Visit to a brand that sells small ready-to-run cars, about 1/18 scale, and their spares online. They need a micro steering servo with metal gears and a servo saver, the yielding arm that protects the gears when a wheel hits a kerb. Stripped gears and steering that no longer centres lead their returns. We'd make 50,000 a year, for a works cost of 6 euros each.

**Fit in the car**
- It hangs by two tabs on posts, with M2 screws 28.8 mm apart. The space between the posts is 24 x 13 mm, with 18.5 mm below the tabs' seat and 28 mm above it.
- The output axis lies 5.5 mm from the middle of the screws, with the lead at that end. The posts are open below for it.
- The arm drives a 5 mm ball on the car's bell crank, 14.5 mm from the axis and 18 mm above the tabs' seat. In steering, the ball shifts 1.5 mm in and out along the arm.
- JR-type plug, 4.8 to 6 V, pulses of 1 to 2 ms every 20 ms.

**Performance**
- Stall torque 0.196 N m at 6 V and 0.157 at 4.8 V; 60 degrees in 0.10 s at 6 V, unloaded.
- A steady 0.8 kg at the ball must not make the saver yield.
- The saver gives at least 25 degrees each way and centres itself, even when its grease has gone.
- Output travel at least 45 degrees each way; free play under 2 degrees.
- Under 18 g with lead and saver. Buyers complain of whine.
- A wheel held against a wall mustn't burn it out.

Use is dry but dusty. Spares travel in padded envelopes and must arrive assembled and centred. The returns desk wants to open the gearbox with a screwdriver.

We mould plastics and turn and hob small metal parts. Our finest hob is module 0.3, and we have no reamers for holes near 1 mm.

# The design

**What the ball and the kerb ask for**

At stall the arm pushes the ball with 0.196 / 0.0145 = 13.5 N. The steady 0.8 kg is 7.8 N, or 0.114 N m, and 0.126 with the ball 1.5 mm further out. The saver must therefore yield above 0.126 N m, yet before a blow loads the gears much beyond stall. That window is narrow, and it shapes the saver.

**Standing the motor up**

The motor is a brushed can, 10 mm across, 8 over its flats and 12 long. Laid along the case beside a 9 mm potentiometer, with its 2.6 mm of shaft, it takes 23.6 mm. Even at the brief's 24 mm, 0.9 mm walls leave 22.2. So it stands upright at one end, flats towards the ends, with the potentiometer under the output at the other. Floor, solder room, board, motor and gear deck then stack to 15.7 mm, and the tabs sit at 16.5.

**Four stages on two axes**

The motor runs at 27,000 rpm, and 60 degrees in 0.10 s is 100 rpm, so the ratio is 270. Three equal stages need 6.5:1 each. With eight-tooth pinions of module 0.3, the wheels would be about 16 mm across in a 13 mm space. Four stages (47:9, 32:8, 31:8, 30:9) keep every wheel under 10 mm. They fold back and forth between a fixed pin and the output axis, 6 mm apart; in a row they'd need 23.6 mm between the end axes alone.

Stall torque is 1.3 mN m x 270 x 0.56, or about 0.196 N m. The 56 percent efficiency is an estimate.

**Teeth the shop can and can't cut**

The first stage needs module 0.2, below our finest hob. Its pinion is bought, and its wheel is moulded in acetal, which should also soften the whine where the speed is highest. The later wheels are brass. The second and third gears have separate bronze pinions, which run straight on steel. Each of these two wheels is broached to grip the flanks of its pinion's shortened teeth, so the press leaves the running bore alone. Without small reamers, a second drill sizes these bores, and each is gauged.

Faces grow with torque: 0.9, 0.9, 1.4 and 3 mm. The last mesh carries 0.196 / 0.0045 = 44 N. Lewis gives 44 / (3 x 0.3 x 0.36) = 136 MPa at the wheel's root, under half the yield of half-hard brass bar. The first gear's acetal pinion is worse off: 1.3 x 47/9 / 1.2 = 5.7 N gives 5.7 / (0.9 x 0.3 x 0.33) = 64 MPa, about acetal's yield. It needs a wider face, or metal.

**Holding the output straight**

The ball pulls about 9 mm above the middle of the upper bearing. A ball bearing would fit, but the 6 euros favour a turned bronze bush, 5 mm in bore and 2.9 long. The potentiometer's 1.28 mm steel shaft steadies the gear's lower end and also carries the second gear, which saves an axle. If that shaft took all the tilt, the ball's pull would put about 39 N, or 3 MPa, on the bush. The shaft is too slender for that, so the bush's edges take most of the tilt, and their wear is to be tested.

**An arm that gives way and comes back**

A friction clutch would protect the gears but stay where the blow left it. Instead, a coil spring presses the arm onto helical ramps on a hub. A blow turns the arm, the ramps lift it, and the spring drives it back.

The ramps have a lead of 21 mm, so 30 degrees costs 1.75 mm of lift. At their 3.8 mm mean radius they are 41 degrees steep. With dry friction of 0.3, including the spring's rubbing end, anything under about 36 degrees would stick.

The spring has 1 mm wire, a mean diameter of 8.7 and two working coils, which gives about 7.7 N/mm. Compressed from 10.8 to 7 mm it presses with about 29 N, and with 43 N at full lift. Greased, with friction 0.1, the arm yields at 29 x (3.8 x tan 47° + 0.1 x 4.35) = 131 N mm, and needs about 0.19 N m at the end.

The cap seats on the hub's sleeve, so tightening the screw can't change the preload. The screw has a locking patch, for the post and for vibration. Hub, arm and cap are glass-filled nylon, moulded; at this volume the helical faces cost nothing extra per piece.

**Knowing where the arm is, and where it stops**

The potentiometer covers 220 degrees. An acetal coupler, pressed into the output gear, springs onto two flats of its shaft with 0.05 mm of grip, so the feedback has no lost motion. Stopping inside the potentiometer would send stall torque through that small key. A brass lug on the output gear meets a block in the top case instead, at 90 degrees each way.

**Three mouldings and four screws**

The case splits a little above the board and just above the gear deck. The middle case and cover are nylon. The top case carries the bush, the pin's upper end and the tabs, so its nylon is glass-filled. Four 1.2 x 20 screws enter from below and form threads in the top case.

Moulded seats for the motor's and potentiometer's noses, the gear pin and the bush set the gear centres, within a zone of 0.1 mm. The teeth still have a contact ratio of 1.1 when play and swelling open the centres by 0.06 mm. A motor or potentiometer seat at the edge of its zone adds 0.05 mm and takes the first stage to 0.93 or the third to 0.99, so both must be held closer.

**A board without loose wires**

The board lies under the motor. Motor tags and potentiometer legs are soldered straight through it, which saves hand-wiring. Only the three-wire lead leaves, squeezed by a sixth in a notch at the seam as strain relief. The controller must cut a stalled motor back after 2 s, to a current that its heating allows; this isn't in the model yet. The plug is good for 3 A against 1.2 A at stall.

**Putting it together, and opening it again**

Potentiometer and motor are rammed into the middle case from below, the board is soldered on, and the cover goes under. Washer, pin and gears go in from above, then the top case closes. A felt washer drops over the spline, and the saver goes on at neutral. For service, the saver comes off first; four screws then free the top case and bare the gears. The board stays soldered.

**Check against the brief**

- Space between the posts: met, 23.4 x 12.4 mm at the widest seam. Below the seat: met, 16.5 mm. Above: met, 24.9 mm.
- Screws, axis, lead end and plug: met.
- Ball: met in normal steering; the slot allows 1.7 mm each way. At full saver lift the ball's centre is only 0.15 mm above the arm's underside, so its hold there is to be tested, and may need a deeper boss.
- Stall torques: to be tested, as they rest on the estimated efficiency; the new winding must make up any shortfall. Speed: missed on paper; the ratio gives 0.10 s at the motor's free speed, with nothing to spare for drag and starting. The motor needs a faster winding with no less stall torque, sized from the measured drag of the gears and the output's felt washer; it will draw more current.
- 0.8 kg at the ball: to be tested. It asks up to 0.126 N m against 0.131. The spring's tolerance or very slippery grease would use up the margin, so the spring needs more preload.
- Saver travel: met, 30 degrees. Centring when dry: not shown. At friction 0.3 the spring leaves 29 x (3.8 x tan 24.6° - 0.3 x 4.35) = 13 N mm, or 0.9 N at the ball. The steering's drag must be measured, and the ramps steepened to suit.
- Output travel: met, 90 degrees to the stops.
- Free play: estimated at 1.1 to 1.4 degrees at the output, to be tested. Play of 0.23 mm round the ball would add 0.23 / 13, or 1 degree, at the arm with the ball 1.5 mm further in, and together they could pass 2 degrees. So the slot is only 5.08 mm wide at the ball. That leaves 0.08 mm, or 0.4 degree, and about 1.8 in all, plus the slot's tolerance, which must still be set; this, and that the ball doesn't bind, is to be tested.
- Metal gears: missed in part; the first gear is acetal. Will the buyer accept that for less whine, or pay for a bought brass one, as we can't hob it?
- Mass: 16 to 17 g by estimate, to be weighed.
- Stall protection: missed until the controller has its cut-back, then to be tested.
- Whine, pulse response and posting: to be tested.
- Opening with a screwdriver: met, with a PH1 for the saver and a PH000 for the case. The saver must come off first, and a socket screw there would take a 1.5 mm hexagon bit. Its screw has a cross recess instead, which wears sooner.
- Cost: not costed yet; it must be before release. The plain bush, the shared shaft, the moulded first gear and the board soldered straight to motor and potentiometer serve it.

Some weak spots stay open. The saver yields below stall torque, so the full 0.196 N m reaches the wheels only once the arm has turned its 30 degrees; will the buyer take that? After 30 degrees it is solid, and a harder blow reaches the teeth, whose strength against it must be worked out. The case's seams have no seals, so fine dust can enter; they need a gasket. As use is dusty, the output has a felt washer under the hub, 2 mm thick and squeezed to 1.7, whose drag and sealing are to be tested. With seats at the edge of their zone, a few servos in a hundred may run tight in the last stage; a current test must catch them, and the mould be corrected.

The new winding isn't in the model that follows. I won't release it until the winding and the other changes above are in, servos built with them have passed the tests above, and the buyer has answered on the acetal gear and the saver.

design.py (build123d, millimetres) builds the pieces and their assembly, and ends with product, the parts list, where each made piece names the folder of its shop programs. Its other words: bodies: what moves as one, the first standing still; joins: how the copies of a body hold; joints: a tree, each at 0 in the pose drawn; holds_by: the pair that keeps a setting, or hand, or load; stops: copies that meet at the end of a range; couples: gears, screws, belts and cables; followers: pushed along until they touch; springs: their two ends; cables: drawn only; order: each copy with the way it comes from, and how far; show: about six seconds of the product at work; part_of: the larger machine; yearly: how many are made in a year; spec: the ratings, loads, sizes and flows of such a product; turn: leaves its place by turning; drives: what moves each axis; tools: tool points with their payload; tolerances: datums, sizes and fits that matter, by piece. Part 1 of 2:

FILE: design.py
"""Analog micro steering servo with metal gears and a cam-type servo saver."""

import math

from build123d import *


UP = (Align.CENTER, Align.CENTER, Align.MIN)
DOWN = (Align.CENTER, Align.CENTER, Align.MAX)
DRAFT = 0.5


def tan(angle):
    return math.tan(math.radians(angle))


def sin(angle):
    return math.sin(math.radians(angle))


def cos(angle):
    return math.cos(math.radians(angle))


# ---- Gear train, 270 to 1: module, teeth, profile shifts and tips of pinion and wheel, and the backlash, which comes off the wheel alone
# Every mesh has a contact ratio of 1.3, and keeps 1.1 when play and the nylon's swelling open its centres by 0.06
STAGE_1 = dict(module=0.2, pinion=9, wheel=47, shifts=(0.45, -0.45), tips=(2.34, 9.66), backlash=0.03)
STAGE_2 = dict(module=0.3, pinion=8, wheel=32, shifts=(0.5, -0.5), tips=(3.24, 9.95), backlash=0.03)  # 10:38 at module 0.25 needs a finer hob
STAGE_3 = dict(module=0.3, pinion=8, wheel=31, shifts=(0.54, 0), tips=(3.26, 9.94), backlash=0.03)
STAGE_4 = dict(module=0.3, pinion=9, wheel=30, shifts=(0.54, 0), tips=(3.58, 9.64), backlash=0.03)
CENTRES, MOTOR_CENTRES, PRESSURE_ANGLE = 6, 5.6, 20
PINION_ROOT_ROUND, WHEEL_ROOT_ROUND = 0.15, 0.45  # how high the root's arc rises, in modules


def ratio(stage):
    return stage["wheel"] / stage["pinion"]


def pinion_of(stage):
    return dict(module=stage["module"], teeth=stage["pinion"], shift=stage["shifts"][0], tip=stage["tips"][0], thinning=0, rounding=PINION_ROOT_ROUND)


def wheel_of(stage):
    return dict(module=stage["module"], teeth=stage["wheel"], shift=stage["shifts"][1], tip=stage["tips"][1], thinning=stage["backlash"], rounding=WHEEL_ROOT_ROUND)


OUTPUT_X = -5.5
PIN_X = OUTPUT_X + CENTRES
MOTOR_X = PIN_X + MOTOR_CENTRES
TRAVEL = 90

OUTPUT_TURN = -3
GEAR_3_TURN = -OUTPUT_TURN * ratio(STAGE_4)
GEAR_2_TURN = -GEAR_3_TURN * ratio(STAGE_3)
GEAR_1_TURN = -GEAR_2_TURN * ratio(STAGE_2) + 180 / STAGE_2["pinion"]
ROTOR_TURN = -GEAR_1_TURN * ratio(STAGE_1)

# ---- Case; length and width hold at the upper seam
# Nylon fills these thin walls and lips, which ABS would not; the top case, which carries the output and the tabs, is glass-filled
CASE_L, CASE_W, CASE_R, WALL = 23, 12, 0.6, 0.9
COVER_H, MIDDLE_H, TOP_H, TOWER_H = 5.5, 11, 6.6, 4.5
COVER_DRAFT, COVER_FLOOR, COVER_STEP, EDGE_R = 1.5, 0.8, 0.1, 0.2
FLARE = MIDDLE_H * tan(DRAFT)
SEAM_L, SEAM_W = CASE_L + 2 * FLARE, CASE_W + 2 * FLARE
UPPER_SEAM = COVER_H + MIDDLE_H
TAB_SPAN, TAB_T, TAB_R, TAB_DRAFT = 32.8, 2.4, 0.8, 3
TAB_PITCH, TAB_HOLE, TAB_SLOT = 28.8, 2.2, 1.4  # for M2 mounting screws
TOWER_D, LOBE_D, ROOT_R = 11.9, 5.6, 0.15
RECESS_X, RECESS_L, RECESS_W, RECESS_DEPTH = 7.2, 6.4, 9.8, 0.2
LIP_T, LIP_H, DECK_LIP_T, DECK_LIP_H, LIP_L, LIP_W, LIP_PLAY, LIP_TAPER = 0.43, 0.8, 0.7, 0.5, 16.8, 5.8, 0.05, 5
SCREW_X, SCREW_Y, POST_D = 10.2, 4.7, 2.4
CASE_SCREW_D, CASE_SCREW_L, CASE_HEAD_D, CASE_HEAD_H = 1.2, 20, 1.8, 0.5
SCREW_CLEAR, SCREW_PILOT, PILOT_DEPTH, HEAD_BORE, HEAD_SEAT = 1.3, 1, 5, 1.9, 0.6
DECK_SINK, DECK_T, POT_DECK_T, POCKET_DEPTH, POCKET_WALL, POCKET_LEAD, MOTOR_PLAY = 0.8, 0.9, 1.3, 3, 0.8, 0.25, 0.15
CRUSH_D, CRUSH_GRIP, CRUSH_Y = 0.6, 0.05, 2
CEILING, WHEEL_ROOM_D, TOWER_ROOM_D, LOBE_ROOM_D = 5.5, 10.4, 10, 4.2
LABEL_L, LABEL_H, LABEL_R, LABEL_T = 20, 10.4, 1, 0.1
CORNERS = [(sx * SCREW_X, sy * SCREW_Y) for sx in (-1, 1) for sy in (-1, 1)]
DECK_TOP = UPPER_SEAM - DECK_SINK

# ---- Fits: a resting gap, the end float of each stack of gears, a running fit between mouldings, and the play of each gear on its axle
END_PLAY, FLOAT, MOULD_PLAY, AXLE_PLAY = 0.05, 0.15, 0.2, 0.02
PIN_BORE, SHAFT_BORE, BUSH_BORE = 1.2, 1.3, 5
SEAT_POSITION, SEAT_BAND, COUPLER_BAND = 0.1, 0.04, 0.035  # the zone in which a shaft's seat lies from the gear pin's, and plus or minus on the seats and on the coupler

# ---- Motor, potentiometer and board
MOTOR_D, MOTOR_FLATS, MOTOR_L, MOTOR_SHAFT_D, MOTOR_SHAFT_L = 10, 8, 12, 1, 2.6
MOTOR_NOSE_D, MOTOR_NOSE_H, MOTOR_TAIL_D, MOTOR_TAIL_H, TAG_Y, TAG_L = 4, 0.7, 3.2, 0.8, 3.3, 1.3
ARMATURE_D, ARMATURE_L, ARMATURE_Z, COMMUTATOR_D = 5.8, 7, 3.6, 2
POT_D, POT_FLATS, POT_H, POT_NOSE_D, POT_NOSE_H, NOSE_GRIP = 10, 9, 4, 2, 0.9, 0.04
POT_SHAFT_D, POT_KEY, POT_KEY_L = SHAFT_BORE - AXLE_PLAY, 1, 2.5
POT_LEG_X, POT_LEG_PITCH, POT_LEG_W, POT_LEG_T = 6.8, 2, 0.5, 0.3
BOARD_L, BOARD_W, BOARD_T, BOARD_CORNER = 20.4, 9.6, 0.8, 2.1
BOARD_MOTOR_HOLE, BOARD_TAG_HOLE, BOARD_WIRE_HOLE = 3.4, 1.1, 0.8
BOARD_NOTCH_W, BOARD_NOTCH_Y, BOARD_NOTCH_R = 1.8, 3.7, 0.5
DECK_UNDER, POT_TOP = DECK_TOP - DECK_T, DECK_TOP - POT_DECK_T
BOARD_TOP = DECK_UNDER - MOTOR_L
BOARD_Z = BOARD_TOP - BOARD_T
RIB_XS, RIB_T, RIB_Y = (-7.6, 3), 0.7, 4
PILLAR_T, PILLAR_Y, PILLAR_W = 1, 4, 1.05
PAD_X, PAD_PITCH = -8.9, 1.5
SUPPLY_VOLTS, STALL_AMPS, STALL_TORQUE = 6, 1.2, 0.196

# ---- Gears, and their heights above the base
PIN_D, PIN_L, PIN_SEAT, PIN_GRIP = PIN_BORE - AXLE_PLAY, 12, 2, 0.04
MOTOR_PINION_L, MOTOR_PINION_BORE, GEAR_1_LEAD = 1.5, 0.98, 0.15
THRUST_PAD_D, THRUST_PAD_H = 2.8, 0.25
WASHER_D, WASHER_T = 3, 0.3  # DIN 433, M1.2
WHEEL_1_T, WHEEL_2_T, WHEEL_3_T, WHEEL_4_T, WHEEL_GAP = 0.9, 0.9, 1.4, 3, 0.3
STUB_2_D, STUB_3_D, STUB_LEAD, STUB_GRIP, STUB_TIP_PLAY, PINION_FOOT_D = 2.7, 3, 0.15, 0.03, 0.1, 1.95
WHEEL_2_HOLE, WHEEL_3_HOLE, WHEEL_LEAD = 2.25, 2.55, 0.15
GEAR_1_Z = DECK_TOP + THRUST_PAD_H
WHEEL_2_Z = GEAR_1_Z + WHEEL_1_T + WHEEL_GAP
WHEEL_3_Z = WHEEL_2_Z + WHEEL_2_T + WHEEL_GAP
OUTPUT_Z = WHEEL_3_Z + WHEEL_3_T + WHEEL_GAP
GEAR_2_Z = DECK_TOP  # on a steel washer: the deck, not the potentiometer, takes the thrust of the output
GEAR_3_Z = WHEEL_3_Z - WHEEL_GAP / 2
PINION_1_L = GEAR_3_Z - GEAR_1_Z - WHEEL_1_T
FOOT_2_L, PINION_2_L = WHEEL_2_Z - GEAR_2_Z, WHEEL_3_T + 2 * WHEEL_GAP
FOOT_3_L, PINION_3_L = WHEEL_3_Z - GEAR_3_Z, WHEEL_4_T + 1.5 * WHEEL_GAP
POT_KEY_Z = OUTPUT_Z - WHEEL_GAP
LOBE_CEILING = WHEEL_3_Z + WHEEL_3_T + PINION_3_L + FLOAT

# ---- Output gear, from its underside
COLLAR_D, COLLAR_TOP, JOURNAL_D, JOURNAL_TOP, JOURNAL_LEAD = 5.7, 4.1, BUSH_BORE - AXLE_PLAY, 7.5, 0.3
NECK_D, NECK_FROM, SPLINE_FROM, OUTPUT_L = 4.2, 8.4, 9.2, 12
SPLINE_TEETH, SPLINE_D, SPLINE_ROOT, SPLINE_LAND, SPLINE_FLOOR, SPLINE_LEAD = 20, 4.8, 4.3, 0.15, 0.2, 0.3  # 20-tooth micro servo spline
THREAD_D, THREAD_PITCH, THREAD_DEPTH, TAP_DRILL, TAP_DRILL_DEPTH = 2.5, 0.45, 5.3, 2.05, 6.3
COUPLER_SEAT_D, COUPLER_L, COUPLER_GRIP, COUPLER_LEAD, KEY_GRIP = 3.5, 2.6, 0.08, 0.2, 0.05
COUPLER_SEAT_L = COUPLER_L + 2 * END_PLAY  # room for the coupler to lengthen as it is pressed in
LUG_D, LUG_R, STOP_ANGLE = 8.1, 1, 22  # the lug's outside, the radius of its hollow flanks, and where they meet the stop
LUG_PATH_R = COLLAR_D / 2 + LUG_R
LUG_ANGLE = 180 - TRAVEL - STOP_ANGLE
BUSH_D, BUSH_L, BUSH_LEAD, BUSH_GRIP, BUSH_BOSS_D, BUSH_PROUD, TOWER_HOLE = 5.8, 2.9, 0.15, 0.06, 7.6, 0.1, 5.2
BUSH_Z = OUTPUT_Z + COLLAR_TOP + FLOAT

# ---- Servo saver
HUB_Z, HUB_D, FOOT_W, FOOT_H, FOOT_SLOPE = 29.9, 10, 4.4, 0.6, 50
FELT_D, FELT_BORE, FELT_FREE, FELT_Z = 8, SPLINE_D + 2 * END_PLAY, 2, UPPER_SEAM + TOP_H + TOWER_H
FELT_T = HUB_Z - FOOT_H - FELT_Z  # as squeezed between tower and hub
VEE_Z, VEE_ANGLE, VEE_R, VEE_GAP = 29.5, 30, 4.8, 0.1  # the V-shaped seam between hub and arm, round the cam
RAMP_D, RAMP_Z, RAMP_LEAD, RAMP_PLAY = 8.6, 30.1, 21, 0.3  # the cam's helical ramps, 41 degrees steep at their middle
SAVER_TURN = 30
SAVER_LIFT = RAMP_LEAD * SAVER_TURN / 360
SLEEVE_D, SLEEVE_BORE, HUB_WEB, SPLINE_GRIP, SAVER_HOLE = 6.4, 4.4, 1.2, 0.01, 2.7
ARM_Z, ARM_H, RING_D, RING_CHAMFER, WEB_H, WEB_R = 32.6, 3.9, 11.9, 0.5, 2.8, 0.3
WELL_D, WELL_FLOOR, ARM_BORE = 10.1, 0.8, SLEEVE_D + MOULD_PLAY
SLOT_Y, SLOT_RUN, SLOT_W, BOSS_W, BOSS_CHAMFER = 14.5, 3.4, 5.05, 8.8, 1  # with its draft, the slot leaves the 5 mm ball 0.08 of play
WINDOW_Y, WINDOW_L, WINDOW_W = 7.15, 5, 2.3
BALL_LIP_L, BALL_LIP_W, BALL_LIP_H, BALL_LIP_IN, BALL_LIP_UP = 3.2, 1.2, 0.6, 0.125, 0.1
CAP_TOP, CAP_D, CAP_H, CAP_CHAMFER, CAP_ROOF = 41.4, 12, 2.6, 1.1, 1
CAP_TURN, DIMPLE_X, DIMPLE_D, DIMPLE_DEPTH = -30, 3.8, 1.2, 0.15
CAP_BOSS_D, CAP_PILOT_H = 7.2, 0.8
SLEEVE_TOP = ARM_Z + WELL_FLOOR + SAVER_LIFT
SPRING_D, SPRING_WIRE, SPRING_COILS, SPRING_FREE = 9.7, 1, 2, 10.8
SPRING_Z = ARM_Z + WELL_FLOOR
SPRING_L = CAP_TOP - CAP_ROOF - SPRING_Z
SAVER_SCREW_L, SAVER_HEAD_D, SAVER_HEAD_RIM, SAVER_CROSS_L, SAVER_CROSS_W = 14, 4.7, 0.4, 2.6, 0.7  # DIN 965 M2.5

# ---- Lead and plug (JR type, for 0.64 mm square pins)
WIRE_D, NOTCH_W, NOTCH_H = 1.2, 3.7, 1  # the seam squeezes the insulation by a sixth, as strain relief
WIRE_Z = COVER_H - NOTCH_H / 2
PLUG_W, PLUG_T, PLUG_L, PLUG_GRIP_L, PLUG_PITCH = 7.9, 2.6, 14, 4.4, 2.54
CAVITY_W, CAVITY_T, CAVITY_L, LATCH_Z = 1.7, 1.6, 13.2, 7.2
PLUG_PLACE = Location((-40.7, 29, 12), (24, -15.5, 0))
WAYS = (-1, 0, 1)


def polar(radius, angle):
    return radius * cos(angle), radius * sin(angle)


def flank(gear, radius, side, tooth):
    """The point of a tooth's flank at that radius: an involute, and radial below the base circle."""
    pitch_r = gear["module"] * gear["teeth"] / 2
    thickness = gear["module"] * (math.pi / 2 + 2 * gear["shift"] * tan(PRESSURE_ANGLE)) - gear["thinning"]
    at_pitch, here = (math.acos(min(pitch_r * cos(PRESSURE_ANGLE) / r, 1)) for r in (pitch_r, radius))
    half = thickness / (2 * pitch_r) + math.tan(at_pitch) - at_pitch - math.tan(here) + here
    return polar(radius, tooth * 360 / gear["teeth"] + side * math.degrees(half))


def toothed(gear):
    """A gear's outline, with a tooth on +X and rounded roots."""
    module, teeth, tip_r = gear["module"], gear["teeth"], gear["tip"] / 2
    root_r = module * (teeth / 2 - 1.25 + gear["shift"])
    round_r = root_r + module * gear["rounding"]
    start_r = max(module * teeth / 2 * cos(PRESSURE_ANGLE), round_r)
    radii = [start_r + (tip_r - start_r) * share for share in (0, 0.1, 0.3, 0.65, 1)]
    with BuildSketch(mode=Mode.PRIVATE) as outline:
        with BuildLine():
            for tooth in range(teeth):
                for side in (-1, 1):
                    points = [flank(gear, radius, side, tooth) for radius in radii]
                    ThreePointArc(*points[:3])
                    ThreePointArc(*points[2:])
                    if start_r > round_r:
                        Line(flank(gear, round_r, side, tooth), points[0])
                ThreePointArc(flank(gear, tip_r, -1, tooth), polar(tip_r, tooth * 360 / teeth), flank(gear, tip_r, 1, tooth))
                ThreePointArc(flank(gear, round_r, 1, tooth), polar(root_r, (tooth + 0.5) * 360 / teeth), flank(gear, round_r, -1, tooth + 1))
        make_face()
    return outline.sketch


def socket_corners(stage, stub, hole):
    """The corners of a wheel's broached hole: tight on the flanks of the pinion's stub teeth and clear of their tips and roots, so that the press leaves the pinion's bore alone."""
    gear = pinion_of(stage) | {"thinning": STUB_GRIP}
    radii = (hole / 2, (hole + stub) / 4, stub / 2 + STUB_TIP_PLAY)
    return [flank(gear, radius, side, tooth) for tooth in range(gear["teeth"]) for side in (-1, 1) for radius in radii[::-side]]


def serrated(grip=0.0):
    """The output spline, with a gap on +X; grip thins its teeth for the hub's socket, which is a push fit."""
    tip, root, pitch = SPLINE_D / 2, SPLINE_ROOT / 2, 360 / SPLINE_TEETH
    land, foot = math.degrees((SPLINE_LAND / 2 - grip) / tip), pitch / 2 - math.degrees((SPLINE_FLOOR / 2 + grip) / root)
    tooth = ((root, -foot), (tip, -land), (tip, land), (root, foot))
    with BuildSketch(mode=Mode.PRIVATE) as outline:
        Polygon(*[polar(radius, (n + 0.5) * pitch + angle) for n in range(SPLINE_TEETH) for radius, angle in tooth], align=None)
    return outline.sketch


def flatted(diameter, flats):
    """A circle with two flats across X."""
    with BuildSketch(mode=Mode.PRIVATE) as outline:
        Circle(diameter / 2)
        Rectangle(flats, 2 * diameter, mode=Mode.INTERSECT)
    return outline.sketch


def lip_outline(length, width, play=0.0, set_back=WALL - LIP_T):
    """The locating lips of a seam: along the four walls, clear of the corner posts."""
    inset = 2 * set_back
    with BuildSketch(mode=Mode.PRIVATE) as outline:
        Rectangle(length - inset + 2 * play, LIP_W + 6 * play)
        Rectangle(LIP_L + 6 * play, width - inset + 2 * play)
    return outline.sketch


def room_outline(length, width, post=POST_D):
    """The room inside the walls, less the four screw posts."""
    with BuildSketch(mode=Mode.PRIVATE) as outline:
        Rectangle(length - 2 * WALL, width - 2 * WALL)
        with Locations(*CORNERS):
            Circle(post / 2, mode=Mode.SUBTRACT)
    return outline.sketch


def relief_outline():
    """What cuts the two posts beside the motor back from its can."""
    with BuildSketch(mode=Mode.PRIVATE) as outline:
        with Locations((MOTOR_X, 0)):
            Circle(MOTOR_D / 2 + MOTOR_PLAY)
            Rectangle(MOTOR_FLATS + 2 * MOTOR_PLAY, 2 * SCREW_Y, mode=Mode.INTERSECT)
    return outline.sketch


def notch_outline():
    """The notch of the lead, seen from the end of the case."""
    with BuildSketch(mode=Mode.PRIVATE) as outline:
        with Locations((0, COVER_H - NOTCH_H)):
            RectangleRounded(NOTCH_W, COVER_H, WIRE_D / 4, align=(Align.CENTER, Align.MIN))
    return outline.sketch


def vee_outline(top):
    """What lies above the V between hub and arm, seen along the arm; the V's apex is the origin."""
    run, rise = VEE_R * sin(VEE_ANGLE), VEE_R * sin(VEE_ANGLE) * tan(VEE_ANGLE)
    reach = HUB_D / 2 + 0.2
    with BuildSketch(mode=Mode.PRIVATE) as outline:
        with BuildLine():
            ThreePointArc((-run, rise), (0, VEE_R / cos(VEE_ANGLE) - VEE_R), (run, rise))
            Polyline((run, rise), (reach, reach * tan(VEE_ANGLE)), (reach, top), (-reach, top), (-reach, reach * tan(VEE_ANGLE)), (-run, rise))
        make_face()
    return outline.sketch


def ramps(diameter, floor, height):
    """The saver's cam: a drum with two notches along Y, whose flanks are helices. Their apex is at floor, and the drum rises height above it."""
    with BuildPart(mode=Mode.PRIVATE) as drum:
        with Locations((0, 0, floor + END_PLAY)):
            Cone(diameter / 2, diameter / 2 - height * tan(DRAFT), height - END_PLAY, align=UP)
        for middle in (90, 270):
            for step in range(6):
                rise = END_PLAY / 2 + step * height / 5
                spread = 360 * rise / RAMP_LEAD
                with BuildSketch(Plane.XY.offset(floor + rise)):
                    Polygon(polar(diameter / 4, middle - spread), polar(diameter, middle - spread), polar(diameter, middle + spread), polar(diameter / 4, middle + spread), align=None)
            loft(mode=Mode.SUBTRACT)
    return drum.part


def level_edges(part, height):
    """The edges of a part that lie flat at that height."""
    return part.edges().filter_by(lambda edge: all(abs((edge @ share).Z - height) < 0.001 for share in (0, 0.5, 1)))


def bore(diameter, depth, draft=DRAFT, lead=0.0, down=False):
    """Cuts a cored hole at each current location: diameter at the mouth, with draft and a lead-in."""
    turn = (180, 0, 0) if down else (0, 0, 0)
    if draft:
        Cone(diameter / 2, diameter / 2 - depth * tan(draft), depth, rotation=turn, align=UP, mode=Mode.SUBTRACT)
    else:
        Cylinder(diameter / 2, depth, rotation=turn, align=UP, mode=Mode.SUBTRACT)
    if lead:
        Cone(diameter / 2 + lead, diameter / 2 - lead / 2, 1.5 * lead, rotation=turn, align=UP, mode=Mode.SUBTRACT)


def make_bottom_cover():
    """Origin: the middle of the base. It stands a little proud of the middle case."""
    with BuildPart() as cover:
        with BuildSketch(Plane.XY.offset(COVER_H)):
            RectangleRounded(SEAM_L + 2 * COVER_STEP, SEAM_W + 2 * COVER_STEP, CASE_R + COVER_STEP)
        extrude(amount=-COVER_H, taper=COVER_DRAFT)
        fillet(cover.edges().group_by(Axis.Z)[0], EDGE_R)
        with BuildSketch(Plane.XY.offset(COVER_H)):
            add(lip_outline(SEAM_L, SEAM_W))
        extrude(amount=LIP_H, taper=LIP_TAPER)
        for outline in (room_outline(SEAM_L, SEAM_W), relief_outline()):
            with BuildSketch(Plane.XY.offset(COVER_H + LIP_H)):
                add(outline)
            extrude(amount=COVER_FLOOR - COVER_H - LIP_H, taper=DRAFT, mode=Mode.SUBTRACT)
        # Ribs just under the board, which keep it and the motor from creeping down
        in_wall = SEAM_W / 2 - WALL + LIP_T / 2
        with Locations(*[(x, side * (RIB_Y + in_wall) / 2, COVER_FLOOR) for x in RIB_XS for side in (-1, 1)]):
            Box(RIB_T, in_wall - RIB_Y, BOARD_Z - COVER_FLOOR - MOULD_PLAY, align=UP)
        # Two pillars that pass the board and back the potentiometer, tied to the wall up to the seam
        for top, outside in ((POT_TOP - POT_H - END_PLAY, PILLAR_Y + PILLAR_W), (COVER_H + LIP_H, in_wall)):
            swell = (POT_TOP - POT_H - END_PLAY - top) * tan(DRAFT)
            with BuildSketch(Plane.XY.offset(top)):
                with Locations(*[(OUTPUT_X, side * (PILLAR_Y - swell + outside) / 2) for side in (-1, 1)]):
                    Rectangle(PILLAR_T + 2 * swell, outside - PILLAR_Y + swell)
            extrude(amount=COVER_FLOOR - top, taper=-DRAFT)
        # Notch that grips the lead
        with BuildSketch(Plane.YZ.offset(-SEAM_L / 2)):
            add(notch_outline())
        extrude(amount=2 * WALL, both=True, mode=Mode.SUBTRACT)
        # Screw holes, counterbored from below
        with Locations(*[(x, y, COVER_H) for x, y in CORNERS]):
            bore(SCREW_CLEAR + 2 * COVER_H * tan(DRAFT), COVER_H, down=True)
        with Locations(*CORNERS):
            bore(HEAD_BORE, HEAD_SEAT, draft=0)
    return cover.part


def make_middle_case():
    """Origin: the middle of the lower seam. The gear deck is sunk into its top."""
    deck = DECK_TOP - COVER_H
    frame = deck - DECK_T - POCKET_DEPTH
    lip_inside = 2 * (WALL + LIP_PLAY + DECK_LIP_T)
    pockets = ((MOTOR_X, MOTOR_D, MOTOR_FLATS, DECK_T), (OUTPUT_X, POT_D, POT_FLATS, POT_DECK_T))
    with BuildPart() as middle:
        with BuildSketch():
            RectangleRounded(SEAM_L, SEAM_W, CASE_R)
        extrude(amount=MIDDLE_H, taper=DRAFT)
        # The sunk deck, the lips that locate the top case, and the rebate for those of the cover
        with BuildSketch(Plane.XY.offset(MIDDLE_H)):
            add(lip_outline(CASE_L, CASE_W, set_back=WALL + LIP_PLAY))
            with Locations((PIN_X, 0)):
                Rectangle(LOBE_D + 2 * WALL, CASE_W, mode=Mode.SUBTRACT)
        extrude(amount=DECK_LIP_H, taper=LIP_TAPER)
        with BuildSketch(Plane.XY.offset(MIDDLE_H + DECK_LIP_H)):
            Rectangle(CASE_L - lip_inside, CASE_W - lip_inside)
            with Locations(*CORNERS):
                Circle((POST_D + MOULD_PLAY) / 2, mode=Mode.SUBTRACT)
            with Locations((PIN_X, 0)):
                Circle(TOWER_ROOM_D / 2 + LIP_PLAY)
        extrude(amount=-DECK_SINK - DECK_LIP_H, taper=DRAFT, mode=Mode.SUBTRACT)
        with BuildSketch():
            add(lip_outline(SEAM_L, SEAM_W, LIP_PLAY))
        extrude(amount=LIP_H + 2 * END_PLAY, mode=Mode.SUBTRACT)
        # Room for motor, potentiometer and board
        for outline in (room_outline(SEAM_L, SEAM_W, POST_D + MOULD_PLAY), relief_outline()):
            with BuildSketch():
                add(outline)
            extrude(amount=frame, taper=DRAFT, mode=Mode.SUBTRACT)
        # Pockets of motor and potentiometer, each with six crush ribs and a lead-in, and the coring between them
        for x, diameter, flats, floor in pockets:
            with BuildSketch(Plane.XY.offset(frame)):
                with Locations((x, 0)):
                    add(flatted(diameter + MOULD_PLAY, flats + MOULD_PLAY))
                    with GridLocations(flats + CRUSH_D - 2 * CRUSH_GRIP, 2 * CRUSH_Y, 2, 2):
                        Circle(CRUSH_D / 2, mode=Mode.SUBTRACT)
                    with GridLocations(0, diameter + CRUSH_D - 2 * CRUSH_GRIP, 1, 2):
                        Circle(CRUSH_D / 2, mode=Mode.SUBTRACT)
            extrude(amount=deck - floor - frame, taper=DRAFT, mode=Mode.SUBTRACT)
            with BuildSketch(Plane.XY.offset(frame)):
                with Locations((x, 0)):
                    add(flatted(diameter + POCKET_LEAD, flats + POCKET_LEAD))
            extrude(amount=2.5 * POCKET_LEAD, taper=20, mode=Mode.SUBTRACT)
        with BuildSketch(Plane.XY.offset(frame)):
            with Locations((PIN_X, 0)):
                Rectangle(4.2, MOTOR_D)
                Rectangle(4.2, THRUST_PAD_D, mode=Mode.SUBTRACT)
            for x, diameter, flats, _ in pockets:
                with Locations((x, 0)):
                    add(flatted(diameter + 2 * POCKET_WALL, flats + 2 * POCKET_WALL), mode=Mode.SUBTRACT)
        extrude(amount=POCKET_DEPTH, mode=Mode.SUBTRACT)
        # Tight seats for the bearing noses of motor and potentiometer, which set the gears' centres, and the recess of the thrust washer
        with Locations((MOTOR_X, 0, deck - DECK_T)):
            bore(MOTOR_NOSE_D - NOSE_GRIP, DECK_T, draft=0, lead=0.2)
        with Locations((OUTPUT_X, 0, deck - POT_DECK_T)):
            bore(POT_NOSE_D - NOSE_GRIP, POT_DECK_T, draft=0, lead=0.2)
        with Locations((OUTPUT_X, 0, deck)):
            bore(WASHER_D + MOULD_PLAY, WASHER_T, draft=0, down=True)
        # Thrust pad and tight seat of the gear pin
        with Locations((PIN_X, 0, deck)):
            Cylinder(THRUST_PAD_D / 2, THRUST_PAD_H, align=UP)
        with Locations((PIN_X, 0, deck + THRUST_PAD_H)):
            bore(PIN_D - PIN_GRIP, PIN_SEAT + THRUST_PAD_H, draft=0, lead=0.15, down=True)
        # Screw holes, cored from both ends
        mouth = SCREW_CLEAR + FLARE
        with Locations(*CORNERS):
            bore(mouth, MIDDLE_H / 2)
        with Locations(*[(x, y, MIDDLE_H) for x, y in CORNERS]):
            bore(mouth, MIDDLE_H / 2, down=True)
    return middle.part


def make_top_case():
    """Origin: the middle of the upper seam, level with the underside of the tabs."""
    roof = TOP_H + TOWER_H - WALL
    lobe_ceiling, bush_z = LOBE_CEILING - UPPER_SEAM, BUSH_Z - UPPER_SEAM
    with BuildPart() as top:
        # Mounting tabs and gear box, with rounded edges and a cove between them
        with BuildSketch(Plane.XZ):
            Trapezoid(TAB_SPAN, TAB_T, 90 - TAB_DRAFT, align=(Align.CENTER, Align.MIN))
            Trapezoid(CASE_L, TOP_H, 90 - DRAFT, align=(Align.CENTER, Align.MIN))
        extrude(amount=CASE_W, both=True)
        with BuildSketch(Plane.YZ):
            Trapezoid(CASE_W, TOP_H, 90 - DRAFT, align=(Align.CENTER, Align.MIN))
        extrude(amount=TAB_SPAN, both=True, mode=Mode.INTERSECT)
        upright = top.edges().filter_by(lambda edge: abs((edge % 0).Z) > 0.9).group_by(Axis.Z)
        fillet(upright[0], TAB_R)
        fillet(top.edges().filter_by(lambda edge: abs((edge % 0).Z) > 0.9 and edge.center().Z > TAB_T), CASE_R)
        fillet(level_edges(top, TOP_H) + level_edges(top, TAB_T).filter_by(lambda edge: abs(edge.center().X) > CASE_L / 2), EDGE_R)
        fillet(level_edges(top, TAB_T).filter_by(lambda edge: abs(edge.center().X) < CASE_L / 2), ROOT_R)
        # Tower over the output gear and lobe over the gear pin: a cove runs round their foot, and the tower blends into the three walls beside it
        with BuildPart() as tower:
            with BuildSketch(Plane.XY.offset(TOP_H)) as plan:
                with Locations((OUTPUT_X, 0)):
                    Circle(TOWER_D / 2)
                with Locations((PIN_X, 0)):
                    Circle(LOBE_D / 2)
                fillet(plan.vertices().filter_by(lambda corner: abs(corner.Y) > 1), 3 * EDGE_R)
            extrude(amount=TOWER_H, taper=DRAFT)
            with Locations((OUTPUT_X, 0, TOP_H)):
                Cylinder(TOWER_D / 2 + 2 * ROOT_R, WALL, align=DOWN)
            with Locations((PIN_X, 0, TOP_H)):
                Cylinder(LOBE_D / 2 + WALL, WALL, align=DOWN)
            fillet(level_edges(tower, TOP_H + TOWER_H), EDGE_R)
            fillet(level_edges(tower, TOP_H).sort_by_distance((OUTPUT_X, 0, TOP_H))[0], ROOT_R)
            with BuildSketch():
                Rectangle(CASE_L, CASE_W)
            extrude(amount=TOP_H + TOWER_H, taper=DRAFT, mode=Mode.INTERSECT)
        with BuildSketch(Plane.XY.offset(TOP_H)):
            with Locations((RECESS_X, 0)):
                RectangleRounded(RECESS_L, RECESS_W, CASE_R)
        extrude(amount=-RECESS_DEPTH, mode=Mode.SUBTRACT)
        # Tab holes, slotted out to the ends
        with BuildSketch():
            with GridLocations(TAB_PITCH, 0, 2, 1):
                Circle(TAB_HOLE / 2)
            with GridLocations(TAB_SPAN, 0, 2, 1):
                Rectangle(TAB_SPAN - TAB_PITCH, TAB_SLOT)
        extrude(amount=TAB_T, mode=Mode.SUBTRACT)
        # Gear room and pilot holes of the case screws
        with BuildSketch():
            add(room_outline(CASE_L, CASE_W))
        extrude(amount=CEILING, taper=DRAFT, mode=Mode.SUBTRACT)
        with Locations((OUTPUT_X, 0), (PIN_X, 0)):
            bore(WHEEL_ROOM_D, CEILING)
        with Locations(*CORNERS):
            bore(SCREW_PILOT, PILOT_DEPTH, lead=0.2)
        with Locations((OUTPUT_X, 0, CEILING)):
            bore(TOWER_ROOM_D, roof - CEILING)
        with Locations((PIN_X, 0, CEILING)):
            bore(LOBE_ROOM_D, lobe_ceiling - CEILING)
        # Boss that backs the output bush all round, tied to the tower by three ribs
        with BuildSketch(Plane.XY.offset(roof)):
            with Locations((OUTPUT_X, 0)):
                Circle(BUSH_BOSS_D / 2)
                with PolarLocations(0, 3, start_angle=90, angular_range=270):
                    Rectangle((TOWER_ROOM_D + WALL) / 2, RIB_T, align=(Align.MIN, Align.CENTER))
        extrude(amount=bush_z + BUSH_PROUD - roof)
        # Block between boss and lobe: its round corners stop the output gear's lug, and it carries the gear pin's seat
        stop_x, stop_y = polar(LUG_PATH_R, STOP_ANGLE)
        with BuildSketch(Plane.XY.offset(roof)):
            with Locations((OUTPUT_X + stop_x - LUG_R, 0)):
                RectangleRounded(CENTRES - stop_x + 2 * LUG_R, 2 * (stop_y + LUG_R), LUG_R, align=(Align.MIN, Align.CENTER))
        extrude(amount=lobe_ceiling - roof)
        with Locations((OUTPUT_X, 0, lobe_ceiling)):
            bore(BUSH_D + MOULD_PLAY, bush_z + BUSH_PROUD - lobe_ceiling, draft=0)
        with Locations((OUTPUT_X, 0, bush_z + BUSH_PROUD)):
            bore(BUSH_D - BUSH_GRIP, BUSH_L - BUSH_PROUD, draft=0, lead=BUSH_LEAD)
            bore(TOWER_HOLE, TOWER_H, draft=0)
        with Locations((PIN_X, 0, lobe_ceiling)):
            bore(PIN_BORE, DECK_TOP - PIN_SEAT + PIN_L + 2 * FLOAT - LOBE_CEILING, draft=0, lead=0.2)
    return top.part


def make_label():
    """Blank self-adhesive film on each long side."""
    with BuildPart() as label:
        with BuildSketch():
            RectangleRounded(LABEL_L, LABEL_H, LABEL_R)
        extrude(amount=LABEL_T)
    return label.part


def make_case_screw():
    """Thread-forming pan head screw; origin under its head"""
    with BuildPart() as screw:
        Cylinder(CASE_HEAD_D / 2, CASE_HEAD_H, align=UP)
        fillet(screw.edges().sort_by(Axis.Z)[-1], EDGE_R)
        Cylinder(CASE_SCREW_D / 2, CASE_SCREW_L, align=DOWN)
        chamfer(screw.edges().sort_by(Axis.Z)[0], 0.2)
        with BuildSketch(Plane.XY.offset(CASE_HEAD_H)):
            Rectangle(1.2, 0.3)
            Rectangle(0.3, 1.2)
        extrude(amount=-0.35, mode=Mode.SUBTRACT)
    return screw.part


def make_motor_can():
    """Origin: the middle of the end cap that sits on the board"""
    with BuildPart() as can:
        extrude(flatted(MOTOR_D, MOTOR_FLATS), MOTOR_L)
        chamfer(can.edges().group_by(Axis.Z)[-1], 0.4)
        with Locations((0, 0, MOTOR_L)):
            Cylinder(MOTOR_NOSE_D / 2, MOTOR_NOSE_H, align=UP)
        Cylinder(MOTOR_TAIL_D / 2, MOTOR_TAIL_H, align=DOWN)
        with GridLocations(0, 2 * TAG_Y, 1, 2):
            Box(1, 0.2, TAG_L, align=DOWN)
        bore(MOTOR_SHAFT_D + 0.04, MOTOR_L + MOTOR_NOSE_H, draft=0)
        with Locations((0, 0, WALL)):
            bore(ARMATURE_D + 0.4, MOTOR_L - 2 * WALL, draft=0)
    return can.part


def make_motor_rotor():
    """Shaft, commutator and three-pole armature"""
    with BuildPart() as rotor:
        Cylinder(MOTOR_SHAFT_D / 2, MOTOR_L + MOTOR_SHAFT_L, align=UP)
        chamfer(rotor.edges().sort_by(Axis.Z)[-1], 0.1)
        with Locations((0, 0, WALL + END_PLAY)):
            Cylinder(COMMUTATOR_D / 2, MOTOR_L - 2 * (WALL + END_PLAY), align=UP)
        with BuildSketch(Plane.XY.offset(ARMATURE_Z)):
            Circle(ARMATURE_D / 2)
            with PolarLocations(ARMATURE_D / 2, 3):
                Rectangle(ARMATURE_D / 2, 0.8, mode=Mode.SUBTRACT)
        extrude(amount=ARMATURE_L)
    return rotor.part


def make_potentiometer():
    """Origin: the middle of the face under the deck. Its three legs leave the underside free for a ram, and reach down through the board"""
    jog = -POT_H - 3
    with BuildPart() as body:
        extrude(flatted(POT_D, POT_FLATS), -POT_H)
        chamfer(body.edges().group_by(Axis.Z)[-1], 0.4)
        Cylinder(POT_NOSE_D / 2, POT_NOSE_H, align=UP)
        with Locations((0, 0, POT_NOSE_H)):
            bore(SHAFT_BORE, POT_NOSE_H + POT_H - WALL, draft=0, down=True)
        for way in WAYS:
            with BuildSketch(Plane.XZ.offset(way * POT_LEG_PITCH)):
                with BuildLine():
                    Polyline((POT_FLATS / 2 - 1, -POT_H + 0.5), (POT_FLATS / 2 - 1, -POT_H - 1), (POT_LEG_X, jog), (POT_LEG_X, BOARD_TOP - TAG_L - POT_TOP))
                    offset(amount=POT_LEG_T / 2, kind=Kind.INTERSECTION)
                make_face()
            extrude(amount=POT_LEG_W / 2, both=True)
    return body.part


def make_potentiometer_shaft():
    """Runs in the potentiometer's bearing nose, carries gear 2 and is turned by the coupler on two flats; origin at their shoulder"""
    with BuildPart() as shaft:
        Cylinder(POT_SHAFT_D / 2, POT_KEY_Z - POT_TOP + POT_H - WALL, align=DOWN)
        Cylinder(POT_SHAFT_D / 2, POT_KEY_L, align=UP)
        chamfer(shaft.edges().sort_by(Axis.Z)[-1], 0.3)
        with GridLocations(0, POT_KEY + POT_SHAFT_D, 1, 2):
            Box(POT_SHAFT_D, POT_SHAFT_D, POT_KEY_L, align=UP, mode=Mode.SUBTRACT)
    return shaft.part


def make_board():
    """The bare board, notched for the cover's pillars"""
    with BuildPart() as board:
        with BuildSketch() as outline:
            Rectangle(BOARD_L, BOARD_W)
            chamfer(outline.vertices(), BOARD_CORNER)
            with Locations(*[(OUTPUT_X, side * (BOARD_NOTCH_Y + BOARD_NOTCH_W)) for side in (-1, 1)]):
                RectangleRounded(BOARD_NOTCH_W, 2 * BOARD_NOTCH_W, BOARD_NOTCH_R, mode=Mode.SUBTRACT)
            with Locations((MOTOR_X, 0)):
                Circle(BOARD_MOTOR_HOLE / 2, mode=Mode.SUBTRACT)
                with GridLocations(0, 2 * TAG_Y, 1, 2):
                    Circle(BOARD_TAG_HOLE / 2, mode=Mode.SUBTRACT)
            with Locations(*[(x, way * pitch) for x, pitch in ((OUTPUT_X + POT_LEG_X, POT_LEG_PITCH), (PAD_X, PAD_PITCH)) for way in WAYS]):
                Circle(BOARD_WIRE_HOLE / 2, mode=Mode.SUBTRACT)
        extrude(amount=BOARD_T)
    return board.part


def make_motor_pinion():
    """A stock pinion, as its module is finer than the finest hob"""
    with BuildPart() as pinion:
        extrude(toothed(pinion_of(STAGE_1)), MOTOR_PINION_L)
        Hole(MOTOR_PINION_BORE / 2)
    return pinion.part


def make_gear_1():
    """Wheel and pinion moulded as one"""
    with BuildPart() as gear:
        extrude(toothed(wheel_of(STAGE_1)), WHEEL_1_T)
        with BuildSketch(Plane.XY.offset(WHEEL_1_T)):
            add(toothed(pinion_of(STAGE_2)))
        extrude(amount=PINION_1_L)
        bore(PIN_BORE, WHEEL_1_T + PINION_1_L, draft=0, lead=GEAR_1_LEAD)
    return gear.part


def wheel(stage, thickness, next_stage, stub, hole):
    """A brass wheel that is pressed on the stub teeth of the next stage's pinion."""
    with BuildPart() as gear:
        with BuildSketch():
            add(toothed(wheel_of(stage)))
            Polygon(*socket_corners(next_stage, stub, hole), align=None, mode=Mode.SUBTRACT)
        extrude(amount=thickness)
        with Locations((0, 0, thickness)):
            bore(hole, thickness, draft=0, lead=WHEEL_LEAD, down=True)
    return gear.part


def pinion(stage, foot_length, stub, stub_length, length, hole):
    """A bronze pinion that runs loose on a steel axle. Its teeth are turned down to stubs under the wheel, and its plain foot is the thrust face."""
    gear, shoulder = pinion_of(stage), foot_length + stub_length
    with BuildPart() as part:
        extrude(toothed(gear), shoulder + length)
        with BuildSketch(Plane.XZ):
            Polygon((PINION_FOOT_D / 2, 0), (gear["tip"], 0), (gear["tip"], shoulder), (stub / 2, shoulder), (stub / 2, foot_length + STUB_LEAD), (stub / 2 - STUB_LEAD, foot_length),
                    (PINION_FOOT_D / 2, foot_length), align=None)
        revolve(axis=Axis.Z, mode=Mode.SUBTRACT)
        Hole(hole / 2)
    return part.part


def make_wheel_2():
    return wheel(STAGE_2, WHEEL_2_T, STAGE_3, STUB_2_D, WHEEL_2_HOLE)


def make_pinion_2():
    return pinion(STAGE_3, FOOT_2_L, STUB_2_D, WHEEL_2_T, PINION_2_L, SHAFT_BORE)


def make_wheel_3():
    return wheel(STAGE_3, WHEEL_3_T, STAGE_4, STUB_3_D, WHEEL_3_HOLE)


def make_pinion_3():
    return pinion(STAGE_4, FOOT_3_L, STUB_3_D, WHEEL_3_T, PINION_3_L, PIN_BORE)


def make_output_gear():
    """Wheel, stop lug, journal and rolled spline in one piece; origin under the wheel, the lug on +X."""
    with BuildPart() as gear:
        extrude(toothed(wheel_of(STAGE_4)), WHEEL_4_T)
        # Collar that bears on the bush, and the broad lug that is left of a flange round it
        with BuildSketch(Plane.XY.offset(WHEEL_4_T)):
            Circle(LUG_D / 2)
            with BuildLine(mode=Mode.PRIVATE):
                path = CenterArc((0, 0), LUG_PATH_R, LUG_ANGLE, 360 - 2 * LUG_ANGLE)
            SlotArc(path, 2 * LUG_R, mode=Mode.SUBTRACT)
        extrude(amount=COLLAR_TOP - WHEEL_4_T)
        Cylinder(JOURNAL_D / 2, JOURNAL_TOP - JOURNAL_LEAD, align=UP)
        with Locations((0, 0, JOURNAL_TOP)):
            Cone(JOURNAL_D / 2, SPLINE_D / 2, JOURNAL_LEAD, align=DOWN)
            Cylinder(SPLINE_D / 2, NECK_FROM - JOURNAL_TOP, align=UP)
        Cylinder(NECK_D / 2, SPLINE_FROM, align=UP)
        with BuildSketch(Plane.XY.offset(SPLINE_FROM)):
            add(serrated())
        extrude(amount=OUTPUT_L - SPLINE_FROM)
        with BuildSketch(Plane.XZ):
            with Locations((SPLINE_D / 2, OUTPUT_L)):
                Rectangle(SPLINE_LEAD * math.sqrt(2), SPLINE_LEAD * math.sqrt(2), rotation=45)
        revolve(axis=Axis.Z, mode=Mode.SUBTRACT)
        # Tapped hole of the saver screw, and seat of the coupler
        with Locations((0, 0, OUTPUT_L)):
            Hole(THREAD_D / 2, THREAD_DEPTH)
            Hole(TAP_DRILL / 2, TAP_DRILL_DEPTH)
        point = TAP_DRILL / 2 / tan(59)
        with Locations((0, 0, OUTPUT_L - TAP_DRILL_DEPTH)):
            Cone(0, TAP_DRILL / 2, point, align=DOWN, mode=Mode.SUBTRACT)
        bore(COUPLER_SEAT_D, COUPLER_SEAT_L, draft=0, lead=COUPLER_LEAD)
    return gear.part


def make_coupler():
    """An acetal key in the output gear: it springs onto the flats of the potentiometer's shaft, so that the feedback has no lost motion, and is the thrust face on gear 2"""
    with BuildPart() as coupler:
        Cylinder((COUPLER_SEAT_D + COUPLER_GRIP) / 2, COUPLER_L, align=UP)
        chamfer(coupler.edges().sort_by(Axis.Z)[-1], COUPLER_LEAD)
        with BuildSketch():
            add(flatted(POT_SHAFT_D, POT_KEY - KEY_GRIP), rotation=90)
        extrude(amount=COUPLER_L, mode=Mode.SUBTRACT)
        Cone(POT_SHAFT_D / 2 + COUPLER_LEAD, POT_KEY / 2 - KEY_GRIP, 2 * COUPLER_LEAD, align=UP, mode=Mode.SUBTRACT)
    return coupler.part


def make_thrust_washer():
    """Spreads the thrust of gear 2 and the output over the deck"""
    with BuildPart() as washer:
        Cylinder(WASHER_D / 2, WASHER_T, align=UP)
        Hole(SHAFT_BORE / 2)
    return washer.part


def make_gear_pin():
    """Axle of gears 1 and 3, pressed into the deck and steadied in the lobe"""
    with BuildPart() as pin:
        Cylinder(PIN_D / 2, PIN_L, align=UP)
        chamfer(pin.edges().filter_by(GeomType.CIRCLE), 0.15)
    return pin.part


def make_output_bush():
    """Knurled outside; with the potentiometer's shaft it takes the tilt of gear and arm. Origin: the thrust face"""
    with BuildPart() as bush:
        Cylinder(BUSH_D / 2, BUSH_L, align=UP)
        chamfer(bush.edges().sort_by(Axis.Z)[-1], BUSH_LEAD)
        bore(BUSH_BORE, BUSH_L, draft=0, lead=BUSH_LEAD)
    return bush.part


def make_felt_washer():
    """Keeps dust from the output bush; origin: the middle of the underside, on the tower"""
    with BuildPart() as washer:
        Cylinder(FELT_D / 2, FELT_T, align=UP)
        Hole(FELT_BORE / 2)
    return washer.part


def make_saver_hub():
    """Origin: the middle of the underside. The cam's valleys lie along Y."""
    peak = ARM_Z - HUB_Z
    socket = OUTPUT_Z + OUTPUT_L - HUB_Z
    with BuildPart() as hub:
        Cone(HUB_D / 2, HUB_D / 2 - peak * tan(DRAFT), peak, align=UP)
        with BuildSketch(Plane.XZ):
            with Locations((0, VEE_Z - VEE_GAP - HUB_Z)):
                add(vee_outline(peak + 1))
        extrude(amount=HUB_D, both=True, mode=Mode.SUBTRACT)
        # The ramps that carry the arm
        add(ramps(RAMP_D, RAMP_Z - HUB_Z, ARM_Z - VEE_GAP - RAMP_Z))
        # Feet with sloping sides under the two valleys
        with BuildPart():
            with BuildSketch(Plane.XZ):
                Trapezoid(FOOT_W, FOOT_H, FOOT_SLOPE, rotation=180, align=(Align.CENTER, Align.MIN))
            extrude(amount=HUB_D, both=True)
            Cylinder(HUB_D / 2, FOOT_H, align=DOWN, mode=Mode.INTERSECT)
        Cylinder(SLEEVE_D / 2, FOOT_H, align=DOWN)
        # Sleeve on which the arm turns, spline socket and seat of the cap
        sleeve = SLEEVE_TOP - HUB_Z
        Cone(SLEEVE_D / 2, SLEEVE_D / 2 - sleeve * tan(DRAFT), sleeve, align=UP)
        chamfer(hub.edges().sort_by(Axis.Z)[-1], 0.15)
        with BuildSketch(Plane.XY.offset(-FOOT_H)):
            add(serrated(SPLINE_GRIP))
        extrude(amount=socket + FOOT_H, mode=Mode.SUBTRACT)
        with Locations((0, 0, -FOOT_H)):
            bore(SPLINE_ROOT, SPLINE_LEAD, draft=0, lead=2 * SPLINE_LEAD - 0.2)
        with Locations((0, 0, sleeve)):
            bore(SLEEVE_BORE, sleeve - socket - HUB_WEB, draft=0, down=True)
            bore(SAVER_HOLE, sleeve - socket, draft=0, down=True)
    return hub.part


def make_saver_arm():
    """Origin: on the axis, level with the flat underside. The arm points along +Y."""
    tip_y = SLOT_Y + SLOT_RUN / 2
    lean = math.degrees(math.asin((RING_D - BOSS_W) / 2 / tip_y))
    apex = VEE_Z - ARM_Z
    inset = 0.05
    with BuildPart() as arm:
        # Ring round the spring, boss round the slot, and the web between them, with a cove at the ring
        Cone(RING_D / 2, RING_D / 2 - ARM_H * tan(DRAFT), ARM_H, align=UP)
        chamfer(arm.edges().sort_by(Axis.Z)[-1], RING_CHAMFER)
        with BuildSketch():
            with Locations((0, SLOT_Y)):
                SlotCenterToCenter(SLOT_RUN, BOSS_W, rotation=90)
        extrude(amount=ARM_H, taper=DRAFT)
        chamfer(arm.faces().filter_by(Plane.XY).group_by(Axis.Z)[-1].sort_by(Axis.Y)[-1].edges(), BOSS_CHAMFER)
        ring, tip = RING_D / 2 - inset, BOSS_W / 2 - inset
        with BuildPart() as web:
            with BuildSketch():
                Polygon((ring * cos(lean), ring * sin(lean)), (tip * cos(lean), tip_y + tip * sin(lean)), (-tip * cos(lean), tip_y + tip * sin(lean)), (-ring * cos(lean), ring * sin(lean)), align=None)
            extrude(amount=WEB_H, taper=DRAFT)
            fillet(web.edges().group_by(Axis.Z)[-1].sort_by(SortBy.LENGTH)[-2:], WEB_R)
        fillet(level_edges(arm, WEB_H).filter_by(GeomType.CIRCLE).sort_by(Axis.Y)[0], WEB_R)
        with BuildSketch(Plane.XY.offset(ARM_H)):
            with Locations((0, WINDOW_Y)):
                SlotOverall(WINDOW_L, WINDOW_W)
        extrude(amount=-ARM_H, taper=DRAFT, mode=Mode.SUBTRACT)
        # Slot for the bell crank's ball, with a lip on each side that keeps it in
        with BuildSketch():
            with Locations((0, SLOT_Y)):
                SlotCenterToCenter(SLOT_RUN, SLOT_W + 2 * ARM_H * tan(DRAFT), rotation=90)
        extrude(amount=ARM_H, taper=DRAFT, mode=Mode.SUBTRACT)
        edge, back = SLOT_W / 2 - BALL_LIP_IN, SLOT_W / 2 - BALL_LIP_IN + BALL_LIP_W
        with BuildSketch(Plane.XZ.offset(-SLOT_Y)):
            Polygon((edge, ARM_H - BALL_LIP_H), (back, ARM_H - BALL_LIP_H), (back, ARM_H + BALL_LIP_UP), (SLOT_W / 2, ARM_H + BALL_LIP_UP), (edge, ARM_H - BALL_LIP_UP), align=None)
            mirror(about=Plane.YZ)
        extrude(amount=BALL_LIP_L / 2, both=True)
        # V under the ring; its inner part is cut to the hub's ramps
        with BuildPart():
            Cone(HUB_D / 2 + apex * tan(DRAFT), HUB_D / 2, -apex, align=DOWN)
            with BuildSketch(Plane.XZ):
                with Locations((0, apex)):
                    add(vee_outline(1 - apex))
            extrude(amount=HUB_D, both=True, mode=Mode.INTERSECT)
            add(ramps(RAMP_D + RAMP_PLAY, RAMP_Z - ARM_Z, ARM_Z - RAMP_Z), mode=Mode.SUBTRACT)
        # Well of the spring, and bore for the hub's sleeve
        with Locations((0, 0, ARM_H)):
            bore(WELL_D, ARM_H - WELL_FLOOR, down=True)
        with Locations((0, 0, apex)):
            bore(ARM_BORE, WELL_FLOOR - apex)
    return arm.part

def make_saver_cap():
    """Origin: the middle of the top face. Its boss seats on the hub's sleeve and ends the arm's lift."""
    boss = CAP_TOP - SLEEVE_TOP
    with BuildPart() as cap:
        Cylinder(CAP_D / 2, CAP_H, align=DOWN)
        chamfer(cap.edges().sort_by(Axis.Z)[-1], CAP_CHAMFER)
        chamfer(cap.edges().sort_by(Axis.Z)[0], EDGE_R)
        # Well of the spring, boss and pilot
        with Locations((0, 0, -CAP_H)):
            bore(WELL_D, CAP_H - CAP_ROOF)
        with Locations((0, 0, -CAP_ROOF)):
            Cone(CAP_BOSS_D / 2, CAP_BOSS_D / 2 + (boss - CAP_ROOF) * tan(DRAFT), boss - CAP_ROOF, align=DOWN)
        with Locations((0, 0, -boss)):
            Cylinder((SLEEVE_BORE - MOULD_PLAY) / 2, CAP_PILOT_H, align=DOWN)
        chamfer(cap.edges().sort_by(Axis.Z)[0], EDGE_R)
        # Dimple that sinks the gate's scar
        with Locations((DIMPLE_X, 0)):
            Cone(DIMPLE_D / 2 - DIMPLE_DEPTH, DIMPLE_D / 2, DIMPLE_DEPTH, align=DOWN, mode=Mode.SUBTRACT)
        # Countersunk hole
        bore(SAVER_HOLE + 2 * (boss + CAP_PILOT_H) * tan(DRAFT), boss + CAP_PILOT_H, down=True)
        sink = SAVER_HEAD_D / 2 + 0.1
        with BuildSketch(Plane.XZ):
            Polygon((0, 0), (0, -SAVER_HEAD_RIM - SAVER_HEAD_D / 2), (sink, 0.1 - SAVER_HEAD_RIM), (sink, 0), align=None)
        revolve(axis=Axis.Z, mode=Mode.SUBTRACT)
    return cap.part


def make_saver_spring():
    """The room that the coil spring takes as fitted: 29 N seated, 43 N at full lift. Its ends are ground, so that it is solid only at 4 mm."""
    with BuildPart() as spring:
        Cylinder(SPRING_D / 2, SPRING_L, align=UP)
        Hole(SPRING_D / 2 - SPRING_WIRE)
    return spring.part


def make_saver_screw():
    """Origin: the middle of the head's top face."""
    head, shank = SAVER_HEAD_D / 2, THREAD_D / 2
    with BuildPart() as screw:
        with BuildSketch(Plane.XZ):
            Polygon((0, 0), (0, -SAVER_SCREW_L), (shank - 0.25, -SAVER_SCREW_L), (shank, 0.25 - SAVER_SCREW_L), (shank, shank - head - SAVER_HEAD_RIM), (head, -SAVER_HEAD_RIM), (head, 0), align=None)
        revolve(axis=Axis.Z)
        with BuildSketch():
            for turn in (25, 115):
                Rectangle(SAVER_CROSS_L, SAVER_CROSS_W, rotation=turn)
        extrude(amount=-1.1, mode=Mode.SUBTRACT)
    return screw.part


def make_plug_housing():
    """Origin: the middle of the wire end. Two chamfers key it; the latches are on the other side."""
    ways = [(way * PLUG_PITCH, 0) for way in WAYS]
    with BuildPart() as housing:
        Box(PLUG_W, PLUG_T, PLUG_GRIP_L, align=UP)
        with BuildSketch(Plane.XY.offset(PLUG_GRIP_L)) as nose:
            with Locations((0, PLUG_T / 2)):
                Rectangle(PLUG_W, PLUG_T - 0.15, align=(Align.CENTER, Align.MAX))
            chamfer(nose.vertices().group_by(Axis.Y)[0], 0.5)
        extrude(amount=PLUG_L - PLUG_GRIP_L)
        with Locations(*ways):
            Box(CAVITY_W, CAVITY_T, CAVITY_L, align=UP, mode=Mode.SUBTRACT)
            Box(1, 1, PLUG_L, align=UP, mode=Mode.SUBTRACT)
        with BuildSketch(Plane.XY.offset(PLUG_L)):
            with Locations(*ways):
                Rectangle(1.5, 1.5)
        extrude(amount=-0.3, taper=45, mode=Mode.SUBTRACT)
        # Windows that leave a latch behind each contact
        with BuildSketch(Plane.XZ):
            with Locations(*[(x, LATCH_Z) for x, _ in ways]):
                Rectangle(CAVITY_W, 1.6, align=(Align.CENTER, Align.MIN))
                with GridLocations(CAVITY_W - 0.2, 0, 2, 1):
                    Rectangle(0.2, 3, align=(Align.CENTER, Align.MAX))
        extrude(amount=-PLUG_T, mode=Mode.SUBTRACT)
        with Locations(*[(x, CAVITY_T / 2, LATCH_Z) for x, _ in ways]):
            Box(CAVITY_W - 0.4, 0.5, 1, align=(Align.CENTER, Align.MAX, Align.MAX))
    return housing.part


def make_plug_contact():
    """Crimp socket: wire barrel, waist and box; origin as the housing's"""
    width, height = CAVITY_W - 0.1, CAVITY_T - 0.1
    with BuildPart() as contact:
        with Locations((0, 0, 1)):
            Box(width, height, CAVITY_L - 1, align=UP)
            Box(WIRE_D + 0.1, WIRE_D + 0.1, 3, align=UP, mode=Mode.SUBTRACT)
        with Locations((0, 0, LATCH_Z + END_PLAY)):
            Box(width, height, 2.5, align=(Align.CENTER, Align.MIN, Align.MAX), mode=Mode.SUBTRACT)
        with Locations((0, 0, CAVITY_L)):
            Box(0.64, 0.64, 5.5, align=DOWN, mode=Mode.SUBTRACT)
    return contact.part


def at(x, z, turn=0):
    """A place on the case's centre plane, turned about the upright."""
    return Location((x, 0, z), (0, 0, turn))


if __name__ == "__main__":
    case_screw, label, contact = make_case_screw(), make_label(), make_plug_contact()
    assembly = Compound(children=[
        at(0, COVER_H) * make_middle_case(),  # Middle case-1
        at(0, UPPER_SEAM) * make_top_case(),  # Top case-1
        at(0, 0) * make_bottom_cover(),  # Bottom cover-1
        *[Location((x, y, HEAD_SEAT), (180, 0, 0)) * case_screw for x, y in CORNERS],  # Case screw
        *[Rot(0, 0, turn) * Location((0, -(CASE_W + FLARE) / 2, COVER_H + MIDDLE_H / 2), (90 - DRAFT, 0, 0)) * label for turn in (0, 180)],  # Label
        at(0, BOARD_Z) * make_board(),  # Board-1
        at(MOTOR_X, BOARD_TOP) * make_motor_can(),  # Motor can-1
        at(MOTOR_X, BOARD_TOP) * make_motor_rotor(),  # Motor rotor-1
        at(MOTOR_X, DECK_TOP, ROTOR_TURN) * make_motor_pinion(),  # Motor pinion-1
        at(OUTPUT_X, POT_TOP) * make_potentiometer(),  # Potentiometer-1
        at(OUTPUT_X, POT_KEY_Z, OUTPUT_TURN) * make_potentiometer_shaft(),  # Potentiometer shaft-1
        at(OUTPUT_X, GEAR_2_Z - WASHER_T) * make_thrust_washer(),  # Thrust washer-1
        at(PIN_X, DECK_TOP - PIN_SEAT) * make_gear_pin(),  # Gear pin-1
        at(PIN_X, GEAR_1_Z, GEAR_1_TURN) * make_gear_1(),  # Gear 1-1
        at(OUTPUT_X, GEAR_2_Z, GEAR_2_TURN) * make_pinion_2(),  # Pinion 2-1
        at(OUTPUT_X, WHEEL_2_Z, GEAR_2_TURN) * make_wheel_2(),  # Wheel 2-1
        at(PIN_X, GEAR_3_Z, GEAR_3_TURN) * make_pinion_3(),  # Pinion 3-1
        at(PIN_X, WHEEL_3_Z, GEAR_3_TURN) * make_wheel_3(),  # Wheel 3-1
        at(OUTPUT_X, OUTPUT_Z, OUTPUT_TURN + 180) * make_output_gear(),  # Output gear-1
        at(OUTPUT_X, OUTPUT_Z, OUTPUT_TURN) * make_coupler(),  # Coupler-1
        at(OUTPUT_X, BUSH_Z) * make_output_bush(),  # Output bush-1
        at(OUTPUT_X, FELT_Z) * make_felt_washer(),  # Felt washer-1
        at(OUTPUT_X, HUB_Z, OUTPUT_TURN) * make_saver_hub(),  # Saver hub-1
        at(OUTPUT_X, ARM_Z, OUTPUT_TURN) * make_saver_arm(),  # Saver arm-1
        at(OUTPUT_X, SPRING_Z) * make_saver_spring(),  # Saver spring-1
        at(OUTPUT_X, CAP_TOP, CAP_TURN) * make_saver_cap(),  # Saver cap-1
        at(OUTPUT_X, CAP_TOP) * make_saver_screw(),  # Saver screw-1
        PLUG_PLACE * make_plug_housing(),  # Plug housing-1
        *[PLUG_PLACE * Pos(way * PLUG_PITCH, 0, 0) * contact for way in WAYS],  # Plug contact
    ])

Z, FROM_BELOW = [0, 0, 1], [0, 0, -1]
OUTPUT_RANGE = [-TRAVEL - OUTPUT_TURN, TRAVEL - OUTPUT_TURN]
MOTOR = "brushed DC motor 10 x 8 x 12, 6 V, 27000 rpm, stall 1.3 mN m at 1.2 A, 1 mm shaft"
POTENTIOMETER = f"servo potentiometer 5k linear, carbon track, 220 degrees, {POT_SHAFT_D:.2f} mm hardened steel shaft with flats in a brass bush"
PLUG = "JR-type servo plug, 3 crimp sockets at 2.54 mm, 3 A"

LEAD_COLOURS = ("#3b241c plastic", "#c8201e plastic", "#f08a14 plastic")
LEAD_WAYS = (
    [((-17.8, 3.1, 5), (-6, 3, 0)), ((-30.6, 11.5, 4), (-6, 6, -1)), ((-38.4, 21, 2), (-2, 6, 0)), ((-41, 28.6, 4.4), (-1, 4, 4))],
    [((-17, 1.7, 4.7), (-6, 3, -0.5)), ((-30.7, 11.6, 2.8), (-6, 6, -1)), ((-37, 20.8, 1.8), (-2, 6, 0)), ((-38.8, 28, 4.8), (-1, 4, 4))],
    [((-16.1, 0.1, 4.4), (-6, 3, -1)), ((-30.1, 11.3, 1.7), (-6, 6, -0.5)), ((-35.6, 20.8, 1.8), (-2, 6, 0)), ((-37.3, 27.8, 5.2), (-1, 4, 4))],
)
